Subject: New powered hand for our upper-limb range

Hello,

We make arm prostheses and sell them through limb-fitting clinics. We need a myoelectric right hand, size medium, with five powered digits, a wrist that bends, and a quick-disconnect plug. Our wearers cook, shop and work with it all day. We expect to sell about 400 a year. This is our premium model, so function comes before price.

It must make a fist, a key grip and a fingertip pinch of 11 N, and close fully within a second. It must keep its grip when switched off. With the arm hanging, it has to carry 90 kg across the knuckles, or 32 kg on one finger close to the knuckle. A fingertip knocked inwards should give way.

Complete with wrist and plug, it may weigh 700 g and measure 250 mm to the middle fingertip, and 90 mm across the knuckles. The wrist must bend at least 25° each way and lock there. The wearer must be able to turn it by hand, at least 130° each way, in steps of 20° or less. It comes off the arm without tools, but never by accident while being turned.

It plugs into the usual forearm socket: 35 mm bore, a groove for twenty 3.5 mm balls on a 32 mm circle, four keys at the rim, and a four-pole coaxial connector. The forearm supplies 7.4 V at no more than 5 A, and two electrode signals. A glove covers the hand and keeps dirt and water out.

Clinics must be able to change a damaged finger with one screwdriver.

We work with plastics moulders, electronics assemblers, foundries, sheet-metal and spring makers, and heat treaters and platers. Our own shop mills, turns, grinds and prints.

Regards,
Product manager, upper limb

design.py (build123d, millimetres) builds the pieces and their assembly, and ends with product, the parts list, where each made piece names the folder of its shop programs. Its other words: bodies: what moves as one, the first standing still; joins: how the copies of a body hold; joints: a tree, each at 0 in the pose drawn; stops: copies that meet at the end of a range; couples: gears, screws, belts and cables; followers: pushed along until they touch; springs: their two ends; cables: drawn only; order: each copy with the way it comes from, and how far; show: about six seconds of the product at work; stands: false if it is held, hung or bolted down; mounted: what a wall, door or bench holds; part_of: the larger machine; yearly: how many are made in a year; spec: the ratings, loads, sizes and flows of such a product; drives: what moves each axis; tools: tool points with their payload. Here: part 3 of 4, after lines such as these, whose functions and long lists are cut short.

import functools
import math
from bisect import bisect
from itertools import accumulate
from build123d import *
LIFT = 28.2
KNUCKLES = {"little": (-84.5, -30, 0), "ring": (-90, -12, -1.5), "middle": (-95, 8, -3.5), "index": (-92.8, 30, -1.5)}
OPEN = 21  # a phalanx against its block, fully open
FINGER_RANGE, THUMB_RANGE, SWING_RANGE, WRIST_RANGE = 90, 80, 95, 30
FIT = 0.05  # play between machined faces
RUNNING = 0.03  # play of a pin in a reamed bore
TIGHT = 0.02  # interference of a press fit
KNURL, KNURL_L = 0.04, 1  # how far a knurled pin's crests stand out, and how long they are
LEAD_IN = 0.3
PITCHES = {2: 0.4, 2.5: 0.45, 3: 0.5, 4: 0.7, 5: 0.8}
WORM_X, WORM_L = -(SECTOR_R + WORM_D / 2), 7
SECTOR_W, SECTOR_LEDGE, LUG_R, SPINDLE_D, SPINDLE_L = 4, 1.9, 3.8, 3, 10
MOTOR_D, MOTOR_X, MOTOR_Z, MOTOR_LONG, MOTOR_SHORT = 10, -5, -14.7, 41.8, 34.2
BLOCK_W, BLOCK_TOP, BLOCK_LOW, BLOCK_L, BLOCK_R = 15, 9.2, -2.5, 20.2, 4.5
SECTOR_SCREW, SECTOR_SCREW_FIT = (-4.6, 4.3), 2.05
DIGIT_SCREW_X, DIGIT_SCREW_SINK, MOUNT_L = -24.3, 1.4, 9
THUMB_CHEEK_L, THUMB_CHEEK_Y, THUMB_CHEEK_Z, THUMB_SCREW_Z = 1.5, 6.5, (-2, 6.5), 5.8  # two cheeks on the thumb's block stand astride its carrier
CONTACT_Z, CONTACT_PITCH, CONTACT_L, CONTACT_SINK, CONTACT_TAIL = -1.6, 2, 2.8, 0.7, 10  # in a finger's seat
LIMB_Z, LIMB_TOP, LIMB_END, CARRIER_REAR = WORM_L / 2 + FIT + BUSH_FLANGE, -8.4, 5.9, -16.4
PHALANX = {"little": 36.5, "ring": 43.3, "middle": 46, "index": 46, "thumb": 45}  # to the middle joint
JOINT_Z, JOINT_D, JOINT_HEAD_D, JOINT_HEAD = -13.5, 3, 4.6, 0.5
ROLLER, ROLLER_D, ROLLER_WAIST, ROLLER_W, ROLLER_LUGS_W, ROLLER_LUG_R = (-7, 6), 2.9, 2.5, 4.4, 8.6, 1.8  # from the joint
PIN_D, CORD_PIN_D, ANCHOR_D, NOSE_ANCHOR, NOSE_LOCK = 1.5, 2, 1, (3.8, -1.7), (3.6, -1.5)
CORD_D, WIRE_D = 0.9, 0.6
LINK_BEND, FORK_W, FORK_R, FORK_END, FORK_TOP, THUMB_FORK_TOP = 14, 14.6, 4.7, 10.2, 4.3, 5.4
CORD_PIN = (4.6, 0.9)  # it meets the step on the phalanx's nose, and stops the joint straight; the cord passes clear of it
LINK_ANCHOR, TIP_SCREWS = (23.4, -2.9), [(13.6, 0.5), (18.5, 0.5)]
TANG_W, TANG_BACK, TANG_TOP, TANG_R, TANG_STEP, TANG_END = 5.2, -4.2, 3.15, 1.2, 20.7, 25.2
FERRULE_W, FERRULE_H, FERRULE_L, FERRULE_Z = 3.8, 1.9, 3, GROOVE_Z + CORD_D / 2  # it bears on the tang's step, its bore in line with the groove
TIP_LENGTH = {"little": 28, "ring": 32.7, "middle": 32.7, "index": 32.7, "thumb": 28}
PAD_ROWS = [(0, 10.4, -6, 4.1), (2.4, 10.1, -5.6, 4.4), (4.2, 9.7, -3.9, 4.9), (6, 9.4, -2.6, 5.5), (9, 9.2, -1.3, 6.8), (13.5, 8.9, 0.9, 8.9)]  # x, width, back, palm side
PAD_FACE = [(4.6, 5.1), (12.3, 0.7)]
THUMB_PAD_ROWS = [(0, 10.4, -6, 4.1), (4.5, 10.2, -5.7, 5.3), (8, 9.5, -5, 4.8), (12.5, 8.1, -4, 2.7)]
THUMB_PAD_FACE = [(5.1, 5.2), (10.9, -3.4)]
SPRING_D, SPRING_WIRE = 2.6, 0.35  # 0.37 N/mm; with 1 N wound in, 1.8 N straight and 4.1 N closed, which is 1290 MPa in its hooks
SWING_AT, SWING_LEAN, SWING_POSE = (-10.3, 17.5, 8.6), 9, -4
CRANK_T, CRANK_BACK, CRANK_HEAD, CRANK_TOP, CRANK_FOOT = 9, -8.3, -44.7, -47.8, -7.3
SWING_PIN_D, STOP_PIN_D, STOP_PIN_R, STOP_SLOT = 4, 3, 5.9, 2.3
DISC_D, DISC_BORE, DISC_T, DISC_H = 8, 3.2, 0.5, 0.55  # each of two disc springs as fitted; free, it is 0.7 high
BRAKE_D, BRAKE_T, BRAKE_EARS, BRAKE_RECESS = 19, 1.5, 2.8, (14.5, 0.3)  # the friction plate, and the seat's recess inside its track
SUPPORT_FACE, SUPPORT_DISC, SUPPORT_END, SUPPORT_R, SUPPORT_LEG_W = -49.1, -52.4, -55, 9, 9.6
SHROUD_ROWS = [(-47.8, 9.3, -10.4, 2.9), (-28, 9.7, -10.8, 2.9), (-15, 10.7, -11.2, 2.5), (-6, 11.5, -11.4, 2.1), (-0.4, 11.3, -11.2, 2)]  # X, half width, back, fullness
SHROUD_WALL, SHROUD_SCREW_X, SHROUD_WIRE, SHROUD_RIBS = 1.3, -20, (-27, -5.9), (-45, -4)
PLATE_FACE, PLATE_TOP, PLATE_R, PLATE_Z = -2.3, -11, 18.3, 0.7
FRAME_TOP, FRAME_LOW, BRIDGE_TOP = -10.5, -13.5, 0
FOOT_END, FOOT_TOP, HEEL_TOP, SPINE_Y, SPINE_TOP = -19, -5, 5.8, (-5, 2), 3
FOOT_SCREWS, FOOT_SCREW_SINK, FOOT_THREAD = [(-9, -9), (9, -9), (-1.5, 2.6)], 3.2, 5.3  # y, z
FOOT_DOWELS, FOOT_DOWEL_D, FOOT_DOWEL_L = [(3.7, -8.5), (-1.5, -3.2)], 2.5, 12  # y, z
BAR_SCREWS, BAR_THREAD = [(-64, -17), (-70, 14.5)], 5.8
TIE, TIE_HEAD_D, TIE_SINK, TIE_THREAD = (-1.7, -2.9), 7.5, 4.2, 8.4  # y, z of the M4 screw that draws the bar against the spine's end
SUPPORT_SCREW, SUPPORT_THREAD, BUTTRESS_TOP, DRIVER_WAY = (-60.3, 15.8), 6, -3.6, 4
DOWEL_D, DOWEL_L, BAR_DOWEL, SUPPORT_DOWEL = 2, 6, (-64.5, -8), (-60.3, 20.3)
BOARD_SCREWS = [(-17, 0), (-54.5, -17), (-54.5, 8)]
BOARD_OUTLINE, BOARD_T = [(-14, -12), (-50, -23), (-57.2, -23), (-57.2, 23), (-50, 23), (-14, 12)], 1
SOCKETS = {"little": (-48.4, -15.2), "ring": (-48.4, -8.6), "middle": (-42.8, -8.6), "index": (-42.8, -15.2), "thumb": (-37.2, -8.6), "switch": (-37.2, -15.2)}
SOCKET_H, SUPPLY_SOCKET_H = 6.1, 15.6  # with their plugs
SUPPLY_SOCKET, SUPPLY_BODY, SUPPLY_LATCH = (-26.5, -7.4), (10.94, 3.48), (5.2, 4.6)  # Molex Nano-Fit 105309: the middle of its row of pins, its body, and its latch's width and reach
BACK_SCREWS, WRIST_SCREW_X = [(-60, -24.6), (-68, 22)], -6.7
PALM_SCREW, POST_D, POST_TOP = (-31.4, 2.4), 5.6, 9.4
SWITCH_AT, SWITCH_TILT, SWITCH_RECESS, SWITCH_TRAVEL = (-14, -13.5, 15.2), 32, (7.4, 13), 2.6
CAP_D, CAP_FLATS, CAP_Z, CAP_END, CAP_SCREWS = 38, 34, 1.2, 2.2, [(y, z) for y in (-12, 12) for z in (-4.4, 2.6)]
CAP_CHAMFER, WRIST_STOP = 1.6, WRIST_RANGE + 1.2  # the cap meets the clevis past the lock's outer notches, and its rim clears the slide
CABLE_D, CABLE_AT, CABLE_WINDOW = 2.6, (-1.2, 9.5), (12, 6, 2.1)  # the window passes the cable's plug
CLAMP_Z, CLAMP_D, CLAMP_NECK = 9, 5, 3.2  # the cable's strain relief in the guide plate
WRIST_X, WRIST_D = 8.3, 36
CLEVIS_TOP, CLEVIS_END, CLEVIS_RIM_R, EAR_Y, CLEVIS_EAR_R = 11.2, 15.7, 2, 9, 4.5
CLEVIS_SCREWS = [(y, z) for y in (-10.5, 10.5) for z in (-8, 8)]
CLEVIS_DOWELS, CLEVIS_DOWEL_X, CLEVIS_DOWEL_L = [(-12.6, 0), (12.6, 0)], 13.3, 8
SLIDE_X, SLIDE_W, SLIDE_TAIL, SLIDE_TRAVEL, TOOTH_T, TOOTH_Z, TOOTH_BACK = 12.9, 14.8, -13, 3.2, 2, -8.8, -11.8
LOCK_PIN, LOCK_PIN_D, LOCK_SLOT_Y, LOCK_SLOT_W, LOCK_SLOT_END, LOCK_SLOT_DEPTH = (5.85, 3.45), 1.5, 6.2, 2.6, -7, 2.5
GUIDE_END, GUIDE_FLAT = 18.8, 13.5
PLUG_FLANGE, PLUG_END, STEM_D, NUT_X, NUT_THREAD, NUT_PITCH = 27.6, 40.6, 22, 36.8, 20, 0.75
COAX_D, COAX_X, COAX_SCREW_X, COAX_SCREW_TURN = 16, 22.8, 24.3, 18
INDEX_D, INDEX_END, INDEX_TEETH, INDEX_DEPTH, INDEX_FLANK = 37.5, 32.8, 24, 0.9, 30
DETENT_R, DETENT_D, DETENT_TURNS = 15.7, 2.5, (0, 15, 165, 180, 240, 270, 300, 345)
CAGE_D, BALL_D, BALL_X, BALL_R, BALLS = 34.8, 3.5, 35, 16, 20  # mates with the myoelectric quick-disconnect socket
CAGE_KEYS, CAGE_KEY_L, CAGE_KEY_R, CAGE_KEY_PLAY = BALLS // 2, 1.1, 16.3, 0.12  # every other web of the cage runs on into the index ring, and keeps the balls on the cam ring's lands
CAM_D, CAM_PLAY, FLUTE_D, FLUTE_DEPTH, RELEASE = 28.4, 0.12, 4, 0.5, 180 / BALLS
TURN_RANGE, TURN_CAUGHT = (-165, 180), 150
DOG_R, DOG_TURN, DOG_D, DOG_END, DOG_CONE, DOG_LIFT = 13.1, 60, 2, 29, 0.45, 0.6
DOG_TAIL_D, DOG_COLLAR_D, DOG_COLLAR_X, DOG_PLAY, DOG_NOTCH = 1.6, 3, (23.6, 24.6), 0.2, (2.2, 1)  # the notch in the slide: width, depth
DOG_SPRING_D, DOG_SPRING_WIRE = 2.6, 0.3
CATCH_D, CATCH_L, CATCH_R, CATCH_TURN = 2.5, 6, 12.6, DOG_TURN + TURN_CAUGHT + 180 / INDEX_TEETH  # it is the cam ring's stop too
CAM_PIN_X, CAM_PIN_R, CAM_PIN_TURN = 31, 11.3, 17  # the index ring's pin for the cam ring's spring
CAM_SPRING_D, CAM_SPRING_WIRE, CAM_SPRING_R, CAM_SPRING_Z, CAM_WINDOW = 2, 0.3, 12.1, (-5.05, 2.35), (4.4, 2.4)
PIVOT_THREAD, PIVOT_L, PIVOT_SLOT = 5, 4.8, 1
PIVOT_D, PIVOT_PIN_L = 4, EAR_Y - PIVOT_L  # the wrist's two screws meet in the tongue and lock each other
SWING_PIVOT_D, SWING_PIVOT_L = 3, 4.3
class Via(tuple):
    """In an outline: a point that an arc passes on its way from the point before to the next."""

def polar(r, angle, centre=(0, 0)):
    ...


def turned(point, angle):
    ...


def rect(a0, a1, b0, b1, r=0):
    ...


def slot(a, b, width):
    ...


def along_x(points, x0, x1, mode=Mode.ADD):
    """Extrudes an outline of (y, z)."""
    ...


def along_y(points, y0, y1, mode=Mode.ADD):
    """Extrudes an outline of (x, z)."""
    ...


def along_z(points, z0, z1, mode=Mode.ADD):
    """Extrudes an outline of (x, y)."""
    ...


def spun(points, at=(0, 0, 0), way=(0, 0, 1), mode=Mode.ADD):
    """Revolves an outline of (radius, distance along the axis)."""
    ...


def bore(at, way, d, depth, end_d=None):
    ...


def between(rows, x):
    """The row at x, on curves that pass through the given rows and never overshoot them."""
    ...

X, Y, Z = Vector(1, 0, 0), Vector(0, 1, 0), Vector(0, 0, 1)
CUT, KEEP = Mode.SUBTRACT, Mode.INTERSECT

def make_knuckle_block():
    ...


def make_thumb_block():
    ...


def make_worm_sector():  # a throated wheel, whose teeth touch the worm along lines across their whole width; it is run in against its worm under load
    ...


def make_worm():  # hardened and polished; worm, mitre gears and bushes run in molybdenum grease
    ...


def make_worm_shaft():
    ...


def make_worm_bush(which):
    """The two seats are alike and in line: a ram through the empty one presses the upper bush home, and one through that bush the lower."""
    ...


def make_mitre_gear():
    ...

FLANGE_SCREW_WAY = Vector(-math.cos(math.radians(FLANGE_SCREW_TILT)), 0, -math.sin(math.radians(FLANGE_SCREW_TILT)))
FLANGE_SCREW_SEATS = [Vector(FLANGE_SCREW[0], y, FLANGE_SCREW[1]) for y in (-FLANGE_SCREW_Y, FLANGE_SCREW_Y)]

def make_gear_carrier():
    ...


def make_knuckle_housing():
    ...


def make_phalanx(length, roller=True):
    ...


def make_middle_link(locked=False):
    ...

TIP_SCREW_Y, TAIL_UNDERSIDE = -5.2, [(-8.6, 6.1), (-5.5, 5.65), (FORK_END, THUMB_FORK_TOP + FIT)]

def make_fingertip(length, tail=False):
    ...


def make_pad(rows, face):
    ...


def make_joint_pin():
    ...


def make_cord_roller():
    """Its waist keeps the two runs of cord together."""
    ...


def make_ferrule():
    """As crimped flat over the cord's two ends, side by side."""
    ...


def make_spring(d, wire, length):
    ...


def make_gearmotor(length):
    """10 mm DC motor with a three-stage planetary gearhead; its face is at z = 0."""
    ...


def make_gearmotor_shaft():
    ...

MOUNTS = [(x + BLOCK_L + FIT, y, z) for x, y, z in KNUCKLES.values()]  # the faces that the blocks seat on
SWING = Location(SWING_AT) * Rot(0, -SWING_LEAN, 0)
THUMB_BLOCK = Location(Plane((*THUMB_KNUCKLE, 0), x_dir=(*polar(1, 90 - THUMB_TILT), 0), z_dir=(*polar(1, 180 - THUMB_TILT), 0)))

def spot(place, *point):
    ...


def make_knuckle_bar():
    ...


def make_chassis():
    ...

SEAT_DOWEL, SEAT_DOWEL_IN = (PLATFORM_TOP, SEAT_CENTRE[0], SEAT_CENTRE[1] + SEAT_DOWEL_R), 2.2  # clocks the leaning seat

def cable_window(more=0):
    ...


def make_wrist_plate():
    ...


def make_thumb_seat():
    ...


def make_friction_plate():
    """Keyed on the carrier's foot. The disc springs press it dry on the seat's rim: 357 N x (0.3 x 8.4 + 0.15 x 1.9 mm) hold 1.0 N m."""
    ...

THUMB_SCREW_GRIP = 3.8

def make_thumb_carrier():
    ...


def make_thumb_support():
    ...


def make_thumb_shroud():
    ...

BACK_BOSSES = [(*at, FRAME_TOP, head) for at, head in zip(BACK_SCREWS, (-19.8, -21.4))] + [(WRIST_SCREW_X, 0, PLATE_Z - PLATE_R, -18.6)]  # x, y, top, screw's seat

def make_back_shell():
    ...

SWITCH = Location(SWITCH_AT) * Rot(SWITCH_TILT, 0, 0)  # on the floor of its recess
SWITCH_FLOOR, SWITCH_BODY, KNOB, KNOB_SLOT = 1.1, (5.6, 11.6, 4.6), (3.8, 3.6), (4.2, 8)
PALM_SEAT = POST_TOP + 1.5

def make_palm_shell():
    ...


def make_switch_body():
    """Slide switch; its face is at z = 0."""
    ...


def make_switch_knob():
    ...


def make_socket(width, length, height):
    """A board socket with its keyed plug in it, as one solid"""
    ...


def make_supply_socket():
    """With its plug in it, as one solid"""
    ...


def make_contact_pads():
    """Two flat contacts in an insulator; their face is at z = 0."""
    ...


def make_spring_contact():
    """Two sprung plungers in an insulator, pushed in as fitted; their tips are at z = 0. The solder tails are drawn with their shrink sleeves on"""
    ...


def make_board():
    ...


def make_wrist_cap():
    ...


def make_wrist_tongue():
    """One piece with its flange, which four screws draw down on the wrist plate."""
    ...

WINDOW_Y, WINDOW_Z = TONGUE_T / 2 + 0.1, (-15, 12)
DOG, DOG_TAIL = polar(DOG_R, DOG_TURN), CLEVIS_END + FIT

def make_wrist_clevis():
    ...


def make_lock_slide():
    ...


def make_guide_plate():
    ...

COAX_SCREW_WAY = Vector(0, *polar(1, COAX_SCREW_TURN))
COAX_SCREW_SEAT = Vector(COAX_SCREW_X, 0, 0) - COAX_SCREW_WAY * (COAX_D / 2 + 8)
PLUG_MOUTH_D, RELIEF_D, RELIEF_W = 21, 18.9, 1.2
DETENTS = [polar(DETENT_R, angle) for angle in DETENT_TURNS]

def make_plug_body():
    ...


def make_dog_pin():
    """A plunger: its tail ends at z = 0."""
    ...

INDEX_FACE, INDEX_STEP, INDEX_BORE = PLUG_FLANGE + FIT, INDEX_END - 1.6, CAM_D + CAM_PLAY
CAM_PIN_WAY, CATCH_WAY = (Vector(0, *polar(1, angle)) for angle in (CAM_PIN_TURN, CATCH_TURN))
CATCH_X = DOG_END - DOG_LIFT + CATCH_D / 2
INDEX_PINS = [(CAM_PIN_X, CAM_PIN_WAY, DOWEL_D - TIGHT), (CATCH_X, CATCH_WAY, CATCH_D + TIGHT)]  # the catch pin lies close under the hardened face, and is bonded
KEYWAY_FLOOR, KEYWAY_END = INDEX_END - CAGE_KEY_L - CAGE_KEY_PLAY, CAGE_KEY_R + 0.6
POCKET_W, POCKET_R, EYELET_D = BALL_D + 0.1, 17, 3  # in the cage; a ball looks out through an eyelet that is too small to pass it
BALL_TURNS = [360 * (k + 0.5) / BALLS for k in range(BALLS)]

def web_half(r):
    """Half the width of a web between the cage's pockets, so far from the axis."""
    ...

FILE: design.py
def make_index_ring():
    """Eight greased balls, each pressed by 10 to 14 N on a flank of 30 degrees, hold 1.3 N m."""
    r, inner, half = INDEX_D / 2, INDEX_BORE / 2, INDEX_DEPTH / math.tan(math.radians(INDEX_FLANK))
    with BuildPart() as part:
        spun([(inner, INDEX_FACE + LEAD_IN), (inner + LEAD_IN, INDEX_FACE), (r, INDEX_FACE), (r, INDEX_STEP), (CAGE_D / 2, INDEX_STEP), (CAGE_D / 2, INDEX_END), (inner, INDEX_END)], way=X)
        groove = along_y([(INDEX_FACE, -half), (INDEX_FACE + INDEX_DEPTH, 0), (INDEX_FACE, half)], inner - 1, r + 1, Mode.PRIVATE)
        add([groove.rotate(Axis.X, 360 * k / INDEX_TEETH) for k in range(INDEX_TEETH)], mode=CUT)
        for k in range(4):  # notches for the socket's keys
            along_x(slot(polar(r + 0.9, 7.5 + 90 * k), polar(r + 3, 7.5 + 90 * k), 3.2), INDEX_FACE, INDEX_END, CUT)
        flank = [(inner - 0.5, web_half(inner - 0.5) + CAGE_KEY_PLAY), (KEYWAY_END, web_half(KEYWAY_END) + CAGE_KEY_PLAY, 0.55)]
        keyway = along_x([*flank, *((y, -z, *rest) for y, z, *rest in flank[::-1])], KEYWAY_FLOOR, INDEX_END, Mode.PRIVATE)
        add([keyway.rotate(Axis.X, 360 * k / CAGE_KEYS) for k in range(CAGE_KEYS)], mode=CUT)
        for x, way, d in INDEX_PINS:
            bore((x, 0, 0), way, d, r + 1)
    return part.part


CAM_END, FLUTE_X, REBATE_X, CAM_NOTCH_X = NUT_X - FIT, INDEX_END + 0.1, DOG_END + 0.1, CATCH_X + CATCH_D / 2 + 0.1
LUG_TURNS = (DOG_TURN + TURN_RANGE[0], DOG_TURN + TURN_RANGE[1] - RELEASE)  # where the dog pin meets the cam ring's lug


def make_cam_ring():
    r, inner, width = CAM_D / 2, (STEM_D + CAM_PLAY) / 2, DOG_D + 0.1
    arc = lambda radius: [polar(radius, LUG_TURNS[0]), Via(polar(radius, DOG_TURN)), polar(radius, LUG_TURNS[1])]
    cheek = lambda side, angle: [turned((r + 1, side * (CATCH_D / 2 + RUNNING)), angle), (*turned((CATCH_R - 0.4, side * (CATCH_D / 2 + RUNNING)), angle), 0.8)]
    with BuildPart() as part:
        spun([(inner + LEAD_IN, INDEX_FACE), (r, INDEX_FACE), (r, CAM_END - LEAD_IN), (r - LEAD_IN, CAM_END), (inner, CAM_END), (inner, INDEX_FACE + LEAD_IN)], way=X)
        along_x(arc(DOG_R - width / 2) + arc(r + 1)[::-1], INDEX_FACE, REBATE_X, CUT)  # the dog pin's free way; what is left is the lug that it meets
        for angle in LUG_TURNS:
            along_x(slot(polar(DOG_R, angle), polar(r + 2, angle), width), INDEX_FACE, REBATE_X, CUT)
        for k in range(BALLS):
            bore((FLUTE_X, *polar(r - FLUTE_DEPTH + FLUTE_D / 2, 360 * k / BALLS)), X, FLUTE_D, CAM_END - FLUTE_X)
        along_y(slot((CAM_PIN_X, -CAM_WINDOW[0]), (CAM_PIN_X, CAM_WINDOW[0]), CAM_WINDOW[1]), 0, r, CUT)
        along_x(cheek(1, CATCH_TURN) + cheek(-1, CATCH_TURN - RELEASE)[::-1], INDEX_FACE, CAM_NOTCH_X, CUT)  # the ring swings between its cheeks on the catch pin
    return part.part


NUT_D, CAGE_BORE, CAGE_TOP, CAGE_KEY_X = 33, 28.8, INDEX_END + FIT, INDEX_END - CAGE_KEY_L
SPANNER_HOLES, SPANNER_D, SPANNER_DEPTH = [(PLUG_END, y, 0) for y in (-13.5, 13.5)], 2, 2


def make_ball_cage():
    step, r, skirt = NUT_X - FIT, CAGE_D / 2, NUT_D / 2 + 0.1
    with BuildPart() as key:
        spun([(CAGE_BORE / 2, CAGE_KEY_X), (CAGE_KEY_R - LEAD_IN, CAGE_KEY_X), (CAGE_KEY_R, CAGE_KEY_X + LEAD_IN), (CAGE_KEY_R, CAGE_TOP), (CAGE_BORE / 2, CAGE_TOP)], way=X)
        along_x([(y, side * web_half(y)) for y, side in ((CAM_D / 2, 1), (r, 1), (r, -1), (CAM_D / 2, -1))], CAGE_KEY_X, CAGE_TOP, KEEP)
    with BuildPart() as part:
        spun([(CAGE_BORE / 2, CAGE_TOP), (r, CAGE_TOP), (r, PLUG_END - 0.4), (r - 0.4, PLUG_END), (skirt, PLUG_END), (skirt, step), (CAGE_BORE / 2, step)], way=X)
        pocket = along_x(rect(CAGE_BORE / 2 - 2, POCKET_R, -POCKET_W / 2, POCKET_W / 2, 0.8), CAGE_TOP, NUT_X, Mode.PRIVATE)
        add([pocket.rotate(Axis.X, angle) for angle in BALL_TURNS], mode=CUT)
        add([key.part.rotate(Axis.X, 360 * k / CAGE_KEYS) for k in range(CAGE_KEYS)])
        for angle in BALL_TURNS:
            bore((BALL_X, *polar(BALL_R, angle)), (0, *polar(1, angle)), EYELET_D, 2)
    return part.part


def make_race_nut():  # set with thread locker, as are the pivot screws and all small screws but the digits' own
    r, thread, start = NUT_D / 2, NUT_THREAD / 2, NUT_X + RELIEF_W
    with BuildPart() as part:
        spun([(thread + 0.2, NUT_X), (r, NUT_X), (r, PLUG_END), (thread, PLUG_END), (thread, start), (thread + 0.2, start - 0.2)], way=X)
        for at in SPANNER_HOLES:
            bore(at, -X, SPANNER_D, SPANNER_DEPTH)
    return part.part


def make_coax_socket():
    """The four-pole coaxial socket of the quick-disconnect wrist."""
    with BuildPart() as part:
        spun([(0, COAX_X), (COAX_D / 2, COAX_X), (COAX_D / 2, PLUG_END - 0.5), (5, PLUG_END - 0.5), (5, 35), (4, 35), (4, 32), (3, 32), (3, 29), (2, 29), (2, 26), (0, 26)], way=X)
    return part.part


def make_pivot_screw(d, length):
    r, pin, end = PIVOT_THREAD / 2, (d - RUNNING) / 2, -PIVOT_L - length
    with BuildPart() as part:
        spun([(0, 0), (r - 0.4, 0), (r, -0.4), (r, 0.4 - PIVOT_L), (r - 0.4, -PIVOT_L), (pin, -PIVOT_L), (pin, end + 0.3), (pin - 0.3, end), (0, end)])
        Box(PIVOT_THREAD, PIVOT_SLOT, 2 * PIVOT_SLOT, mode=CUT)
    return part.part


# ---------------------------------------------------------------- standard parts

HEADS = {("button", 2): (3.5, 1.3), ("button", 2.5): (4.7, 1.4), ("button", 3): (5.7, 1.65), ("cap", 3): (5.5, 3), ("cap", 4): (7, 4), ("sunk", 2): (3.8, 0.9), ("sunk", 3): (6.3, 1.65)}


@functools.cache
def make_screw(kind, d, length):
    """With a six-lobe socket."""
    r, (head, high) = d / 2, HEADS[kind, d]
    crown = {"button": [(r, 0), (head / 2, 0), (head / 2, 0.25), Via((0.41 * head, 0.68 * high)), (0.27 * head, high), (0, high)],
             "cap": [(r, 0), (head / 2, 0), (head / 2, high - 0.25), (head / 2 - 0.25, high), (0, high)], "sunk": [(r, -high), (head / 2, 0), (0, 0)]}[kind]
    top = crown[-1][1]
    with BuildPart() as part:
        spun([(0, -length), (r - 0.12 * d, -length), (r, 0.12 * d - length), *crown])
        along_z([(*polar(d * (0.52 if k % 2 else 0.29), 30 * k), 0.07 * d) for k in range(12)], top - 0.35 * d, top, CUT)
    return part.part


@functools.cache
def make_dowel(d, length):
    with BuildPart() as part:
        Cylinder(d / 2, length, align=(Align.CENTER, Align.CENTER, Align.MIN))
        chamfer(part.edges().filter_by(GeomType.CIRCLE), d / 10)
    return part.part


@functools.cache
def make_knurled_pin(d, length):
    """For plastics: a straight knurl on the end that enters last."""
    with BuildPart() as part:
        add(make_dowel(d, length))
        along_z([polar(d / 2 + (KNURL if k % 2 else -2 * KNURL), 22.5 * k) for k in range(16)], d / 10, KNURL_L)
    return part.part


def make_ball(d):
    with BuildPart() as part:
        Sphere(d / 2)
    return part.part


def make_grommet():
    """It opens along one side to take the cable, which slides in it; the slit is left out"""
    with BuildPart() as part:
        along_x(cable_window(0.5), PLATE_TOP - 0.8, PLATE_TOP)
        along_x(cable_window(FIT), PLATE_TOP, PLATE_FACE - 0.2)
        bore((PLATE_TOP - 1, *CABLE_AT), X, CABLE_D + 1, 10)
    return part.part


def make_cable_clamp():
    """Two halves that grip the cable as they are pressed into their seat, as one solid"""
    with BuildPart() as part:
        spun(rect(CABLE_D / 2, CLAMP_D / 2 + TIGHT, 0, 3))
    return part.part


def make_disc_spring():
    """As fitted: its inner edge bears on z = 0."""
    inner, outer, land = DISC_BORE / 2, DISC_D / 2, 0.5
    with BuildPart() as part:
        spun([(inner, 0), (inner + land, 0), (outer, DISC_H - DISC_T), (outer, DISC_H), (outer - land, DISC_H), (inner, DISC_T)])
    return part.part


# ---------------------------------------------------------------- where everything stands

def facing(at, way, across=None):
    """A place whose z points along way."""
    return Location(Plane(at, z_dir=way) if across is None else Plane(at, x_dir=across, z_dir=way))


HAND = Pos(0, 0, LIFT)
CRANK = HAND * SWING * Rot(SWING_POSE, 0, 0)
FINGERS = ["index", "middle", "ring", "little"]
DIGITS = [*FINGERS, "thumb"]
BLOCK = {**{name: HAND * Pos(KNUCKLES[name]) * Rot(0, 0, 180) for name in FINGERS}, "thumb": CRANK * THUMB_BLOCK}
DIGIT = {name: BLOCK[name] * Rot(0, -OPEN, 0) for name in DIGITS}
JOINT = {name: DIGIT[name] * Pos(PHALANX[name], 0, JOINT_Z) for name in DIGITS}
LINK = {name: JOINT[name] * Rot(0, -LINK_BEND, 0) for name in DIGITS}
MOTOR, MITRE_APEX = facing((MOTOR_X, 0, MOTOR_Z), X, -Z), (WORM_X, 0, MOTOR_Z)
SPRING_ENDS = [Vector(x, 0, z) for x, z in (NOSE_ANCHOR, turned(LINK_ANCHOR, LINK_BEND))]  # from the joint
SPRING_WAY = (SPRING_ENDS[1] - SPRING_ENDS[0]).normalized()
SPRING_L = (SPRING_ENDS[1] - SPRING_ENDS[0]).length - ANCHOR_D
LOCK_SPRING_D, LOCK_SPRING_WIRE, LOCK_SPRING_Z = 2.4, 0.35, LOCK_SLOT_END - 0.5
LOCK_SPRING_L = LOCK_PIN[1] - LOCK_PIN_D / 2 - LOCK_SPRING_Z
LOCK_SPRING_X = CLEVIS_END + LOCK_SLOT_DEPTH / 2
DETENT_X = INDEX_FACE + INDEX_DEPTH - DETENT_D / 2 / math.cos(math.radians(INDEX_FLANK)) - 0.01
DETENT_LIFT = DETENT_X + DETENT_D / 2 - INDEX_FACE
DETENT_SPRING_D, DETENT_SPRING_WIRE, DETENT_SPRING_L = 2.4, 0.45, DETENT_X - DETENT_D / 2 + 0.2 - GUIDE_END
CAM_SPRING_L, DOG_SPRING_L = CAM_SPRING_Z[1] - CAM_SPRING_Z[0], DOG_COLLAR_X[0] - GUIDE_END
DISC_X = CRANK_TOP - 2 * DISC_H


def across(point, length):
    """The place of a pin that lies across a digit."""
    return facing((point[0], -length / 2, point[1]), Y)


if __name__ == "__main__":
    block, sector, carrier, worm, shaft, mitre = make_knuckle_block(), make_worm_sector(), make_gear_carrier(), make_worm(), make_worm_shaft(), make_mitre_gear()
    upper_bush, lower_bush, housing, link = make_worm_bush("upper"), make_worm_bush("lower"), make_knuckle_housing(), make_middle_link()
    motor, motor_shaft, long_phalanx, long_tip = make_gearmotor(MOTOR_LONG), make_gearmotor_shaft(), make_phalanx(PHALANX["index"]), make_fingertip(TIP_LENGTH["index"])
    pad, joint_pin, roller, spring = make_pad(PAD_ROWS, PAD_FACE), make_joint_pin(), make_cord_roller(), make_spring(SPRING_D, SPRING_WIRE, SPRING_L)
    ball, pivot, socket = make_ball(BALL_D), make_pivot_screw(PIVOT_D, PIVOT_PIN_L), make_socket(4.4, 5, SOCKET_H)
    detent_ball, detent_spring = make_ball(DETENT_D), make_spring(DETENT_SPRING_D, DETENT_SPRING_WIRE, DETENT_SPRING_L)
    contact_pads, spring_contact, ferrule, disc = make_contact_pads(), make_spring_contact(), make_ferrule(), make_disc_spring()
    assembly = Compound(children=[
        HAND * make_index_ring(),  # Index ring-1
        HAND * make_ball_cage(),  # Ball cage-1

        *[HAND * Pos(BALL_X, *polar(BALL_R, angle)) * ball for angle in BALL_TURNS],  # Ball
        HAND * make_cam_ring(),  # Cam ring-1
        HAND * facing(X * CAM_PIN_X + CAM_PIN_WAY * CAM_PIN_R, CAM_PIN_WAY) * make_dowel(DOWEL_D, DOWEL_L),  # Cam pin-1
        HAND * facing(X * CATCH_X + CATCH_WAY * CATCH_R, CATCH_WAY) * make_dowel(CATCH_D, CATCH_L),  # Catch pin-1
        HAND * Pos(CAM_PIN_X, CAM_SPRING_R, CAM_SPRING_Z[0]) * make_spring(CAM_SPRING_D, CAM_SPRING_WIRE, CAM_SPRING_L),  # Cam spring-1
        HAND * facing((DOG_TAIL, *DOG), X) * make_dog_pin(),  # Dog pin-1
        HAND * facing((GUIDE_END, *DOG), X) * make_spring(DOG_SPRING_D, DOG_SPRING_WIRE, DOG_SPRING_L),  # Dog spring-1
        HAND * make_plug_body(),  # Plug body-1
        HAND * make_race_nut(),  # Race nut-1
        HAND * make_coax_socket(),  # Coaxial socket-1
        HAND * facing(COAX_SCREW_SEAT, -COAX_SCREW_WAY) * make_screw("button", 2.5, 8),  # Socket screw-1
        *[HAND * Pos(DETENT_X, y, z) * detent_ball for y, z in DETENTS],  # Detent ball
        *[HAND * facing((GUIDE_END, y, z), X) * detent_spring for y, z in DETENTS],  # Detent spring
        HAND * make_guide_plate(),  # Guide plate-1
        HAND * facing((GUIDE_END, 0, CLAMP_Z), -X) * make_cable_clamp(),  # Cable clamp-1
        *[HAND * facing((CLEVIS_DOWEL_X, y, z), X) * make_dowel(DOWEL_D, CLEVIS_DOWEL_L) for y, z in CLEVIS_DOWELS],  # Clevis dowel
        HAND * make_lock_slide(),  # Lock slide-1
        HAND * facing((SLIDE_X + 0.15, *LOCK_PIN), X) * make_dowel(LOCK_PIN_D, 5),  # Slide pin-1
        HAND * facing((LOCK_SPRING_X, LOCK_SLOT_Y, LOCK_SPRING_Z), Z) * make_spring(LOCK_SPRING_D, LOCK_SPRING_WIRE, LOCK_SPRING_L),  # Lock spring-1
        HAND * make_wrist_clevis(),  # Wrist clevis-1
        *[HAND * facing((CLEVIS_TOP, y, z), -X) * make_screw("button", 3, 12) for y, z in CLEVIS_SCREWS],  # Clevis screw
        *[HAND * facing((WRIST_X, side * EAR_Y, 0), Y * side, (1, 0, 1)) * pivot for side in (-1, 1)],  # Pivot screw
        HAND * make_wrist_tongue(),  # Wrist tongue-1
        HAND * make_wrist_cap(),  # Wrist cap-1
        *[HAND * facing((CAP_END - 0.2, y, z), X) * make_screw("sunk", 3, 8) for y, z in CAP_SCREWS],  # Cap screw
        HAND * make_wrist_plate(),  # Wrist plate-1
        HAND * make_grommet(),  # Wrist grommet-1
        HAND * make_chassis(),  # Chassis-1
        *[HAND * facing((PLATE_FACE - FOOT_SCREW_SINK, y, z), X) * make_screw("cap", 3, 10) for y, z in FOOT_SCREWS],  # Foot screw
        *[HAND * facing((PLATE_FACE, y, z), -X) * make_dowel(FOOT_DOWEL_D, FOOT_DOWEL_L) for y, z in FOOT_DOWELS],  # Foot dowel
        HAND * make_knuckle_bar(),  # Knuckle bar-1
        HAND * facing((MOUNTS[1][0] + TIE_SINK, *TIE), -X) * make_screw("cap", 4, 12),  # Tie screw-1
        *[HAND * Pos(x, y, FRAME_LOW) * make_dowel(DOWEL_D, DOWEL_L) for x, y in (BAR_DOWEL, SUPPORT_DOWEL)],  # Frame dowel
        HAND * facing(Vector(SEAT_DOWEL) - X * SEAT_DOWEL_IN, X) * make_dowel(DOWEL_D, DOWEL_L),  # Frame dowel-3
        *[BLOCK[name] * facing((-BLOCK_L, 0, CONTACT_Z), X, Y) * spring_contact for name in FINGERS],  # Spring contact
        *[HAND * facing((x, y, FRAME_LOW), -Z) * make_screw("button", 3, 8) for x, y in BAR_SCREWS],  # Bar screw
        HAND * Pos(0, 0, FRAME_LOW - BOARD_T) * make_board(),  # Control board-1
        *[HAND * facing((x, y, FRAME_LOW - BOARD_T), -Z) * make_screw("button", 2, 4) for x, y in BOARD_SCREWS],  # Board screw
        *[HAND * Pos(x, y, FRAME_LOW) * socket for x, y in SOCKETS.values()],  # Lead socket
        HAND * Pos(*SUPPLY_SOCKET, FRAME_LOW) * make_supply_socket(),  # Supply socket-1
        HAND * make_thumb_seat(),  # Thumb seat-1
        HAND * SWING * make_thumb_support(),  # Thumb support-1
        HAND * facing((*SUPPORT_SCREW, FRAME_LOW), -Z) * make_screw("button", 3, 8),  # Support screw-1
        CRANK * facing((DISC_X - PIVOT_L, 0, 0), -X) * make_pivot_screw(SWING_PIVOT_D, SWING_PIVOT_L),  # Swing screw-1
        *[CRANK * facing((x, 0, 0), way) * disc for x, way in ((DISC_X, X), (CRANK_TOP, -X))],  # Disc spring
        CRANK * make_friction_plate(),  # Friction plate-1
        CRANK * make_thumb_carrier(),  # Thumb carrier-1
        CRANK * facing((-BRAKE_T - 4.5, 0, 0), X) * make_dowel(SWING_PIN_D, 12),  # Swing pin-1
        CRANK * facing((CRANK_TOP - 3.2, STOP_PIN_R, 0), X) * make_dowel(STOP_PIN_D, 8),  # Stop pin-1
        CRANK * make_thumb_shroud(),  # Thumb shroud-1
        CRANK * facing((SHROUD_SCREW_X, between(SHROUD_ROWS, SHROUD_SCREW_X)[2] + 0.3, 0), -Y) * make_screw("sunk", 2, 6),  # Shroud screw-1
        HAND * make_back_shell(),  # Back shell-1
        *[HAND * facing((x, y, head), -Z) * make_screw("button", 3, 14) for x, y, _, head in BACK_BOSSES[:2]],  # Back screw
        HAND * facing((WRIST_SCREW_X, 0, BACK_BOSSES[2][3]), -Z) * make_screw("button", 3, 6),  # Cuff screw-1
        HAND * make_palm_shell(),  # Palm shell-1
        HAND * Pos(*PALM_SCREW, PALM_SEAT) * make_screw("button", 3, 8),  # Palm screw-1
        HAND * SWITCH * Pos(0, 0, -SWITCH_FLOOR) * make_switch_body(),  # Switch body-1
        HAND * SWITCH * Pos(0, SWITCH_TRAVEL / 2, -SWITCH_FLOOR) * make_switch_knob(),  # Switch knob-1
        *[BLOCK[name] * block for name in FINGERS],  # Knuckle block
        *[BLOCK[name] * facing((-BLOCK_L, 0, CONTACT_Z), -X, Y) * contact_pads for name in FINGERS],  # Contact pads
        BLOCK["thumb"] * make_thumb_block(),  # Thumb block-1
        *[BLOCK[name] * Pos(DIGIT_SCREW_X, 0, BLOCK_TOP - DIGIT_SCREW_SINK) * make_screw("button", 3, 6) for name in FINGERS],  # Digit screw
        BLOCK["thumb"] * facing((-BLOCK_L - THUMB_SCREW_GRIP, 0, THUMB_SCREW_Z), -X) * make_screw("button", 3, 8),  # Thumb screw-1
        *[BLOCK[name] * sector for name in DIGITS],  # Worm sector
        *[BLOCK[name] * facing((SECTOR_SCREW[0], -BLOCK_W / 2, SECTOR_SCREW[1]), -Y) * make_screw("sunk", 2, 14) for name in DIGITS],  # Sector screw
        *[BLOCK[name] * across((0, 0), SPINDLE_L) * make_dowel(SPINDLE_D, SPINDLE_L) for name in DIGITS],  # Spindle
        *[DIGIT[name] * carrier for name in DIGITS],  # Gear carrier
        *[DIGIT[name] * facing((WORM_X, 0, -LIMB_Z), -Z) * upper_bush for name in DIGITS],  # Upper bush
        *[DIGIT[name] * facing((WORM_X, 0, LIMB_Z), Z) * lower_bush for name in DIGITS],  # Lower bush
        *[DIGIT[name] * Pos(WORM_X, 0, 0) * worm for name in DIGITS],  # Worm
        *[DIGIT[name] * Pos(WORM_X, 0, 0) * shaft for name in DIGITS],  # Worm shaft
        *[DIGIT[name] * Pos(MITRE_APEX) * mitre for name in DIGITS],  # Mitre gear
        *[DIGIT[name] * facing(MITRE_APEX, X, -Z) * mitre for name in DIGITS],  # Mitre gear
        *[DIGIT[name] * MOTOR * motor for name in DIGITS if name != "little"],  # Gearmotor
        DIGIT["little"] * MOTOR * make_gearmotor(MOTOR_SHORT),  # Short gearmotor-1
        *[DIGIT[name] * MOTOR * motor_shaft for name in DIGITS if name != "little"],  # Gearmotor shaft
        DIGIT["little"] * MOTOR * motor_shaft,  # Short gearmotor shaft-1
        *[DIGIT[name] * housing for name in DIGITS],  # Knuckle housing
        *[DIGIT[name] * long_phalanx for name in ("index", "middle")],  # Long phalanx
        DIGIT["ring"] * make_phalanx(PHALANX["ring"]),  # Ring phalanx-1
        DIGIT["little"] * make_phalanx(PHALANX["little"]),  # Little phalanx-1
        DIGIT["thumb"] * make_phalanx(PHALANX["thumb"], roller=False),  # Thumb phalanx-1
        *[DIGIT[name] * facing(head, -FLANGE_SCREW_WAY) * make_screw("button", 2, 8) for name in DIGITS for head in FLANGE_SCREW_SEATS],  # Flange screw
        *[JOINT[name] * facing((ROLLER[0], 0, ROLLER[1]), Y) * roller for name in FINGERS],  # Cord roller
        *[JOINT[name] * across(ROLLER, 8) * make_knurled_pin(PIN_D, 8) for name in FINGERS],  # Roller pin
        *[JOINT[name] * across(NOSE_ANCHOR, 10) * make_knurled_pin(ANCHOR_D, 10) for name in FINGERS],  # Nose pin
        JOINT["thumb"] * across(NOSE_LOCK, 14) * make_knurled_pin(PIN_D, 14),  # Lock pin-1
        *[LINK[name] * link for name in FINGERS],  # Middle link
        LINK["thumb"] * make_middle_link(locked=True),  # Thumb link-1
        *[LINK[name] * across((0, 0), FORK_W) * joint_pin for name in DIGITS],  # Joint pin
        *[LINK[name] * across(CORD_PIN, 14) * make_knurled_pin(CORD_PIN_D, 14) for name in DIGITS],  # Cord pin
        *[LINK[name] * across(LINK_ANCHOR, 5) * make_knurled_pin(ANCHOR_D, 5) for name in FINGERS],  # Tang pin
        *[JOINT[name] * facing(SPRING_ENDS[0] + SPRING_WAY * ANCHOR_D / 2, SPRING_WAY) * spring for name in FINGERS],  # Return spring
        *[LINK[name] * facing((TANG_STEP, 0, FERRULE_Z), X, Y) * ferrule for name in FINGERS],  # Cord ferrule
        *[LINK[name] * long_tip for name in ("index", "middle", "ring")],  # Long fingertip
        LINK["little"] * make_fingertip(TIP_LENGTH["little"]),  # Little fingertip-1
        LINK["thumb"] * make_fingertip(TIP_LENGTH["thumb"], tail=True),  # Thumb tip-1
        *[LINK[name] * facing((x, TIP_SCREW_Y + FIT, z), -Y) * make_screw("sunk", 2, 7) for name in DIGITS for x, z in TIP_SCREWS],  # Tip screw
        *[LINK[name] * Pos(TIP_LENGTH[name], 0, 0) * pad for name in FINGERS],  # Finger pad
        LINK["thumb"] * Pos(TIP_LENGTH["thumb"], 0, 0) * make_pad(THUMB_PAD_ROWS, THUMB_PAD_FACE),  # Thumb pad-1
    ])


# ---------------------------------------------------------------- the product

def made(name, material, finish):
    return {name: {"folder": name.lower().replace(" ", "_"), "material": material, "finish": finish}}


def screw(kind, d, length, forming=False, grade="A4-80"):
    head = HEADS[kind, d][1] * (kind == "sunk")
    name = {"button": "button head", "cap": "cap head", "sunk": "countersunk"}[kind]
    return {"bought": f"six-lobe {name} {'thread-forming ' * forming}screw M{d:g} x {length}, {grade}", "material": "stainless steel 316" if grade == "A4-80" else TEMPERED, "finish": "stainless steel",
            "threads": [{"male": True, "d": d, "pitch": PITCHES[d] * (-1 if forming else 1), "from": [0, 0, -head], "to": [0, 0, -length]}]}


def dowel(d, length, finish="stainless steel"):
    return {"bought": f"hardened dowel pin {d:g} x {length}, ISO 8734" + ", blackened" * (finish == "blackened steel"), "material": "stainless steel 420", "finish": finish}


def knurled(d, length, finish="stainless steel"):
    return {"bought": f"hardened knurled pin {d:g} x {length}" + ", brass plated" * (finish == "brass"), "material": "stainless steel 420", "finish": finish}


ALLOY, TEMPERED, NYLON, BLACK, BRIGHT = "aluminium 7075-T6", "alloy steel 42CrMo4", "PA6-GF30", "#28282b plastic", "aluminium"  # the steel comes quenched and tempered, for wrist clevis and lock slide to 40 HRC; the bronze hard drawn, the beryllium copper age-hardened
MOTORS = {length: f"DC motor 10 mm, 4.5 V {watts} W, with 45:1 gearhead for 0.2 N m peak" for length, watts in ((MOTOR_LONG, 1.5), (MOTOR_SHORT, 0.75))}
STRONG = "10.9, nickel plated"
pieces = {}
for names, material, finish in [
    (["Knuckle block", "Thumb block", "Gear carrier", "Knuckle bar", "Chassis", "Wrist plate", "Thumb support", "Wrist cap", "Guide plate"], ALLOY, BRIGHT),
    (["Thumb carrier"], ALLOY, "black anodised"),
    (["Worm sector"], "beryllium copper", "bronze"),
    (["Upper bush", "Lower bush"], "phosphor bronze", "bronze"),
    (["Worm", "Worm shaft"], TEMPERED, "steel"),
    (["Mitre gear"], "stainless steel 420", "steel"),
    (["Wrist clevis"], TEMPERED, "nickel"),
    (["Friction plate"], "stainless steel 303", "stainless steel"),
    (["Wrist tongue", "Lock slide", "Pivot screw", "Swing screw"], TEMPERED, "nickel"),
    (["Plug body", "Race nut", "Index ring", "Cam ring", "Joint pin"], TEMPERED, "blackened steel"),
    (["Knuckle housing", "Long phalanx", "Ring phalanx", "Little phalanx", "Thumb phalanx", "Middle link", "Thumb link", "Long fingertip", "Little fingertip", "Thumb tip"], NYLON, BLACK),
    (["Finger pad", "Thumb pad"], "rubber NBR", "black rubber"),
    (["Back shell", "Palm shell", "Thumb shroud"], "PC-ABS", BLACK),
    (["Ball cage"], "acetal (POM)", BLACK),
    (["Thumb seat"], "phenolic laminate", BLACK),
    (["Cord roller"], "acetal (POM)", "white plastic"),
    (["Return spring"], "spring steel", "steel"),
    (["Detent spring", "Cam spring"], "spring steel", "nickel"),
    (["Lock spring"], "stainless steel 304", "stainless steel"),
    (["Control board"], "FR4", "green plastic"),
    (["Dog pin"], TEMPERED, "blackened steel"),
    (["Dog spring"], "stainless steel 304", "stainless steel"),
]:
    for name in names:
        pieces.update(made(name, material, finish))
pieces.update({
    "Gearmotor": {"bought": MOTORS[MOTOR_LONG], "finish": "steel", "grams": 17.5}, "Gearmotor shaft": {"bought": MOTORS[MOTOR_LONG], "finish": "steel", "grams": 0.2},
    "Short gearmotor": {"bought": MOTORS[MOTOR_SHORT], "finish": "steel", "grams": 14.5}, "Short gearmotor shaft": {"bought": MOTORS[MOTOR_SHORT], "finish": "steel", "grams": 0.2},
    "Switch body": {"bought": "slide switch SPST 12 V 0.3 A", "finish": "black plastic", "grams": 0.7}, "Switch knob": {"bought": "slide switch SPST 12 V 0.3 A", "finish": "black plastic", "grams": 0.1},
    "Coaxial socket": {"bought": "coaxial wrist socket, 4 poles, 12 V 6 A", "finish": "black plastic", "grams": 9},
    "Lead socket": {"bought": "Molex Pico-Clasp top-entry socket with plug, 2 poles, 2 A", "finish": "white plastic", "grams": 0.1},
    "Supply socket": {"bought": "Molex Nano-Fit socket with plug, 4 poles, 6.5 A", "finish": "black plastic", "grams": 1},
    "Wrist grommet": {"bought": "split oblong grommet 12 x 6", "material": "rubber", "finish": "black rubber"},
    "Cable clamp": {"bought": f"split strain-relief bush {CLAMP_D} x 3, for a cable of {CABLE_D}", "material": "PA6", "finish": "black plastic"},
    "Cord ferrule": {"bought": f"oval crimp ferrule {FERRULE_W} x {FERRULE_H} x {FERRULE_L}, for two cords of {CORD_D}", "material": "copper", "finish": "copper"},
    "Spring contact": {"bought": "spring-loaded connector, 2 poles at 2 mm, 3 A", "finish": "black plastic", "grams": 0.1},
    "Contact pads": {"bought": "target connector, 2 poles at 2 mm, 3 A", "finish": "black plastic", "grams": 0.1},
    "Ball": {"bought": f"BALL {BALL_D}"}, "Detent ball": {"bought": f"BALL {DETENT_D}"},
    "Disc spring": {"bought": f"disc spring {DISC_D} x {DISC_BORE} x {DISC_T}, 357 N", "material": "spring steel", "finish": "blackened steel"},
    "Cam pin": dowel(DOWEL_D, DOWEL_L), "Catch pin": dowel(CATCH_D, CATCH_L, "blackened steel"),
    "Frame dowel": dowel(DOWEL_D, DOWEL_L), "Clevis dowel": dowel(DOWEL_D, CLEVIS_DOWEL_L), "Foot dowel": dowel(FOOT_DOWEL_D, FOOT_DOWEL_L),
    "Spindle": dowel(SPINDLE_D, SPINDLE_L), "Swing pin": dowel(SWING_PIN_D, 12), "Stop pin": dowel(STOP_PIN_D, 8), "Slide pin": dowel(LOCK_PIN_D, 5), "Roller pin": knurled(PIN_D, 8, "brass"),
    "Cord pin": knurled(CORD_PIN_D, 14, "brass"), "Nose pin": knurled(ANCHOR_D, 10), "Tang pin": knurled(ANCHOR_D, 5), "Lock pin": knurled(PIN_D, 14, "brass"),
    "Socket screw": screw("button", 2.5, 8), "Clevis screw": screw("button", 3, 12), "Cap screw": screw("sunk", 3, 8), "Foot screw": screw("cap", 3, 10, grade=STRONG), "Bar screw": screw("button", 3, 8),
    "Board screw": screw("button", 2, 4), "Support screw": screw("button", 3, 8), "Shroud screw": screw("sunk", 2, 6), "Back screw": screw("button", 3, 14), "Cuff screw": screw("button", 3, 6),
    "Palm screw": screw("button", 3, 8), "Digit screw": screw("button", 3, 6), "Thumb screw": screw("button", 3, 8), "Sector screw": screw("sunk", 2, 14, grade=STRONG),
    "Flange screw": screw("button", 2, 8), "Tip screw": screw("sunk", 2, 7, forming=True), "Tie screw": screw("cap", 4, 12, grade=STRONG),
})
for name, male, d, pitch, runs in [
    ("Plug body", True, NUT_THREAD, NUT_PITCH, [((NUT_X + RELIEF_W, 0, 0), (PLUG_END, 0, 0))]), ("Race nut", False, NUT_THREAD, NUT_PITCH, [((NUT_X + RELIEF_W, 0, 0), (PLUG_END, 0, 0))]),
    *((name, True, PIVOT_THREAD, PITCHES[PIVOT_THREAD], [((0, 0, 0), (0, 0, -PIVOT_L))]) for name in ("Pivot screw", "Swing screw")),
    ("Thumb support", False, PIVOT_THREAD, PITCHES[PIVOT_THREAD], [((SUPPORT_END, 0, 0), (SUPPORT_FACE, 0, 0))]),
    ("Wrist clevis", False, PIVOT_THREAD, PITCHES[PIVOT_THREAD], [((WRIST_X, side * EAR_Y, 0), (WRIST_X, side * WINDOW_Y, 0)) for side in (-1, 1)]),
]:
    pieces[name]["threads"] = [{"male": male, "d": d, "pitch": pitch, "from": list(a), "to": list(b)} for a, b in runs]


def copies(name, *numbers):
    return [f"{name}-{n}" for n in numbers]


def at(place, *point):
    return [round(v, 3) for v in spot(place, *point)]


def way(place, *direction):
    return [round(v, 4) for v in (spot(place, *direction) - place.position).normalized()]


def put(names, place=None, direction=None, travel=20, **more):
    return {"put": [names] if isinstance(names, str) else names, **({"from": way(place, *direction), "travel": travel} if place else {}), **more}


def moves(place, *steps):
    return [[round(v, 3) for v in spot(place, *step) - place.position] for step in steps]


def lead(d, finish, points):
    """A cable through (body, place, point, direction), each in that place's coordinates."""
    return {"d": d, "finish": finish, "through": [[body, at(place, *point), way(place, *direction)] for body, place, point, direction in points]}


CLICKS = range(1, len(DETENTS) + 1)

bodies = {  # The forearm's socket keys the index ring, and holds the balls in its groove
    "socket": ["Index ring-1", "Cam pin-1", "Catch pin-1", "Cam spring-1", "Ball cage-1", *copies("Ball", *range(1, BALLS + 1))],
    "cam": ["Cam ring-1"],
    "dog": ["Dog pin-1"],
    "plug": ["Plug body-1", "Dog spring-1", "Race nut-1", "Coaxial socket-1", "Socket screw-1", *copies("Detent spring", *CLICKS), "Guide plate-1", "Cable clamp-1", "Lock spring-1", "Wrist clevis-1",
             *copies("Clevis dowel", 1, 2), *copies("Clevis screw", 1, 2, 3, 4), *copies("Pivot screw", 1, 2)],
    **{f"detent {n}": [f"Detent ball-{n}"] for n in CLICKS},
    "lock": ["Lock slide-1", "Slide pin-1"],
    "palm": ["Wrist tongue-1", "Wrist cap-1", *copies("Cap screw", 1, 2, 3, 4), "Wrist plate-1", "Chassis-1", *copies("Foot screw", 1, 2, 3), *copies("Foot dowel", 1, 2), "Knuckle bar-1",
             *copies("Bar screw", 1, 2), "Tie screw-1", *copies("Frame dowel", 1, 2, 3), "Control board-1", *copies("Board screw", 1, 2, 3), *copies("Lead socket", *range(1, 7)), "Supply socket-1",
             "Thumb seat-1", "Thumb support-1", "Support screw-1", "Swing screw-1", *copies("Disc spring", 1, 2), "Back shell-1", *copies("Back screw", 1, 2), "Cuff screw-1", "Palm shell-1",
             "Palm screw-1", "Switch body-1", "Wrist grommet-1"],
    "switch": ["Switch knob-1"],
    "thumb base": ["Thumb carrier-1", "Swing pin-1", "Stop pin-1", "Friction plate-1", "Thumb shroud-1", "Shroud screw-1"],
}
joins = [["Lock slide-1", "Slide pin-1", "press"], ["Thumb carrier-1", "Swing pin-1", "press"], ["Thumb carrier-1", "Stop pin-1", "press"], ["Thumb seat-1", "Wrist plate-1", "press"],
         ["Wrist grommet-1", "Wrist plate-1", "press"], ["Cable clamp-1", "Guide plate-1", "press"], ["Switch body-1", "Palm shell-1", "glue"], ["Frame dowel-3", "Wrist plate-1", "press"],
         ["Cam pin-1", "Index ring-1", "press"], ["Catch pin-1", "Index ring-1", "glue"], *([name, "Plug body-1", "press"] for name in copies("Clevis dowel", 1, 2)),
         *([name, "Chassis-1", "press"] for name in copies("Foot dowel", 1, 2) + copies("Frame dowel", 1, 2)),
         *([name, "Control board-1", "solder"] for name in [*copies("Lead socket", *range(1, 7)), "Supply socket-1"])]
joints = [
    {"name": "wrist turn", "type": "hinge", "on": "socket", "moves": "plug", "at": at(HAND, BALL_X, 0, 0), "axis": [1, 0, 0], "range": list(TURN_RANGE),
     "after": {"wrist lock": SLIDE_TRAVEL}, "holds_by": ["Detent ball-1", "Index ring-1"]},
    {"name": "wrist catch", "type": "slide", "on": "plug", "moves": "dog", "at": at(HAND, DOG_END, *DOG), "axis": [-1, 0, 0], "range": [0, round(DOG_LIFT + 0.1, 1)]},
    {"name": "wrist release", "type": "hinge", "on": "socket", "moves": "cam", "at": at(HAND, BALL_X, 0, 0), "axis": [1, 0, 0], "range": [0, RELEASE]},
    *({"name": f"detent {n}", "type": "slide", "on": "plug", "moves": f"detent {n}", "at": at(HAND, DETENT_X, y, z), "axis": [-1, 0, 0], "range": [0, round(DETENT_LIFT + 0.1, 1)]} for n, (y, z) in enumerate(DETENTS, 1)),
    {"name": "wrist lock", "type": "slide", "on": "plug", "moves": "lock", "at": at(HAND, SLIDE_X, 0, 0), "axis": [0, 0, -1], "range": [0, SLIDE_TRAVEL]},
    {"name": "wrist flex", "type": "hinge", "on": "plug", "moves": "palm", "at": at(HAND, WRIST_X, 0, 0), "axis": [0, 1, 0], "range": [-WRIST_STOP, WRIST_STOP],
     "after": {"wrist lock": SLIDE_TRAVEL}, "holds_by": ["Lock slide-1", "Wrist tongue-1"]},
    {"name": "switch", "type": "slide", "on": "palm", "moves": "switch", "at": at(HAND * SWITCH, 0, 0, 0), "axis": way(SWITCH, 0, -1, 0), "range": [0, SWITCH_TRAVEL], "holds_by": ["Switch knob-1", "Switch body-1"]},
    {"name": "thumb swing", "type": "hinge", "on": "palm", "moves": "thumb base", "at": at(CRANK, 0, 0, 0), "axis": way(CRANK, 1, 0, 0), "range": [0, SWING_RANGE], "holds_by": ["Disc spring-2", "Thumb carrier-1"]},
]
stops = [{"joint": "wrist lock", "at": 0, "between": ["Lock slide-1", "Wrist tongue-1"]}, {"joint": "wrist lock", "at": SLIDE_TRAVEL, "between": ["Lock slide-1", "Wrist clevis-1"]},
         *({"joint": "wrist turn", "at": end, "between": ["Dog pin-1", "Cam ring-1"]} for end in TURN_RANGE), {"joint": "wrist catch", "at": 0, "between": ["Dog pin-1", "Plug body-1"]},
         *({"joint": "wrist release", "at": end, "between": ["Catch pin-1", "Cam ring-1"]} for end in (0, RELEASE)),
         *({"joint": "wrist flex", "at": end, "between": ["Wrist cap-1", "Wrist clevis-1"]} for end in (-WRIST_STOP, WRIST_STOP)),
         *({"joint": "switch", "at": end, "between": ["Switch knob-1", "Switch body-1"]} for end in (0, SWITCH_TRAVEL)),
         *({"joint": "thumb swing", "at": end, "between": ["Stop pin-1", "Thumb support-1"]} for end in (0, SWING_RANGE))]
springs = [*({"copy": f"Detent spring-{n}", "from": ["plug", at(HAND, GUIDE_END, y, z)], "to": [f"detent {n}", at(HAND, GUIDE_END + DETENT_SPRING_L, y, z)]} for n, (y, z) in enumerate(DETENTS, 1)),
           {"copy": "Dog spring-1", "from": ["plug", at(HAND, GUIDE_END, *DOG)], "to": ["dog", at(HAND, DOG_COLLAR_X[0], *DOG)]},
           {"copy": "Cam spring-1", **{end: [body, at(HAND, CAM_PIN_X, CAM_SPRING_R, z)] for end, body, z in zip(("from", "to"), ("cam", "socket"), CAM_SPRING_Z)}},
           {"copy": "Lock spring-1", **{end: [body, at(HAND, LOCK_SPRING_X, LOCK_SLOT_Y, z)] for end, body, z in (("from", "plug", LOCK_SPRING_Z), ("to", "lock", LOCK_SPRING_Z + LOCK_SPRING_L))}}]
couples, drives, cables, groups = [], [], [], {}
# They give 3.3 mN m an ampere; at 22 % (gearhead 73, mitres 92, greased worm 33) that is 0.82 N m an ampere. Rated at 0.48 A and 0.24 A; the peaks are the grip's short pulses,
# 1.5 A in 4.6 ohms (0.16 N m at the gearhead) and 0.5 A in 14.5 ohms. The worm then holds the grip without current.
KNUCKLE_TORQUE, KNUCKLE_SPEED = {MOTOR_LONG: (0.39, 1.22), MOTOR_SHORT: (0.2, 0.41)}, 111  # N m rated and peak; degrees a second
UNDER_SPINE, OVER_SOCKETS = (FRAME_LOW + FRAME_TOP) / 2, FRAME_LOW + SOCKET_H + 3
UP_BESIDE_SPINE = lambda x: [((x, SPINE_Y[0] + 1.5, UNDER_SPINE), (0, -1, 0)), ((x, SPINE_Y[0] - 0.6, FRAME_TOP + 1), (0, 0, 1)), ((x + 1, SPINE_Y[0] - 1.5, OVER_SOCKETS), (0.3, -1, 0.3))]
WIRE_RUNS = {  # through the palm: points and headings
    "index": [((-60.5, 28.5, -7.5), (0.6, -0.5, -1)), ((-52.5, 20, FRAME_TOP + 0.5), (0.7, -1, 0)), ((-49, 8, UNDER_SPINE), (0, -1, 0)), *UP_BESIDE_SPINE(-47)],
    "middle": [((-58, 7, -9), (1, -0.1, -0.3)), ((-51, 6, FRAME_TOP + 0.4), (1, -0.2, -0.3)), ((-45.5, 3.5, UNDER_SPINE), (0.2, -1, 0)), *UP_BESIDE_SPINE(-44.5)],
    "ring": [((-53, -11, -3.3), (1, 0.4, 0))],
    "little": [((-51, -24, -2.5), (0.5, 1, 0))],
    "thumb": [((-31, 8, -9.5), (0, 1, -0.5)), ((-38, 15, -9.8), (-1, 0, 0)), ((-41, 5, UNDER_SPINE), (0, -1, 0)), *UP_BESIDE_SPINE(-39.5)],
}
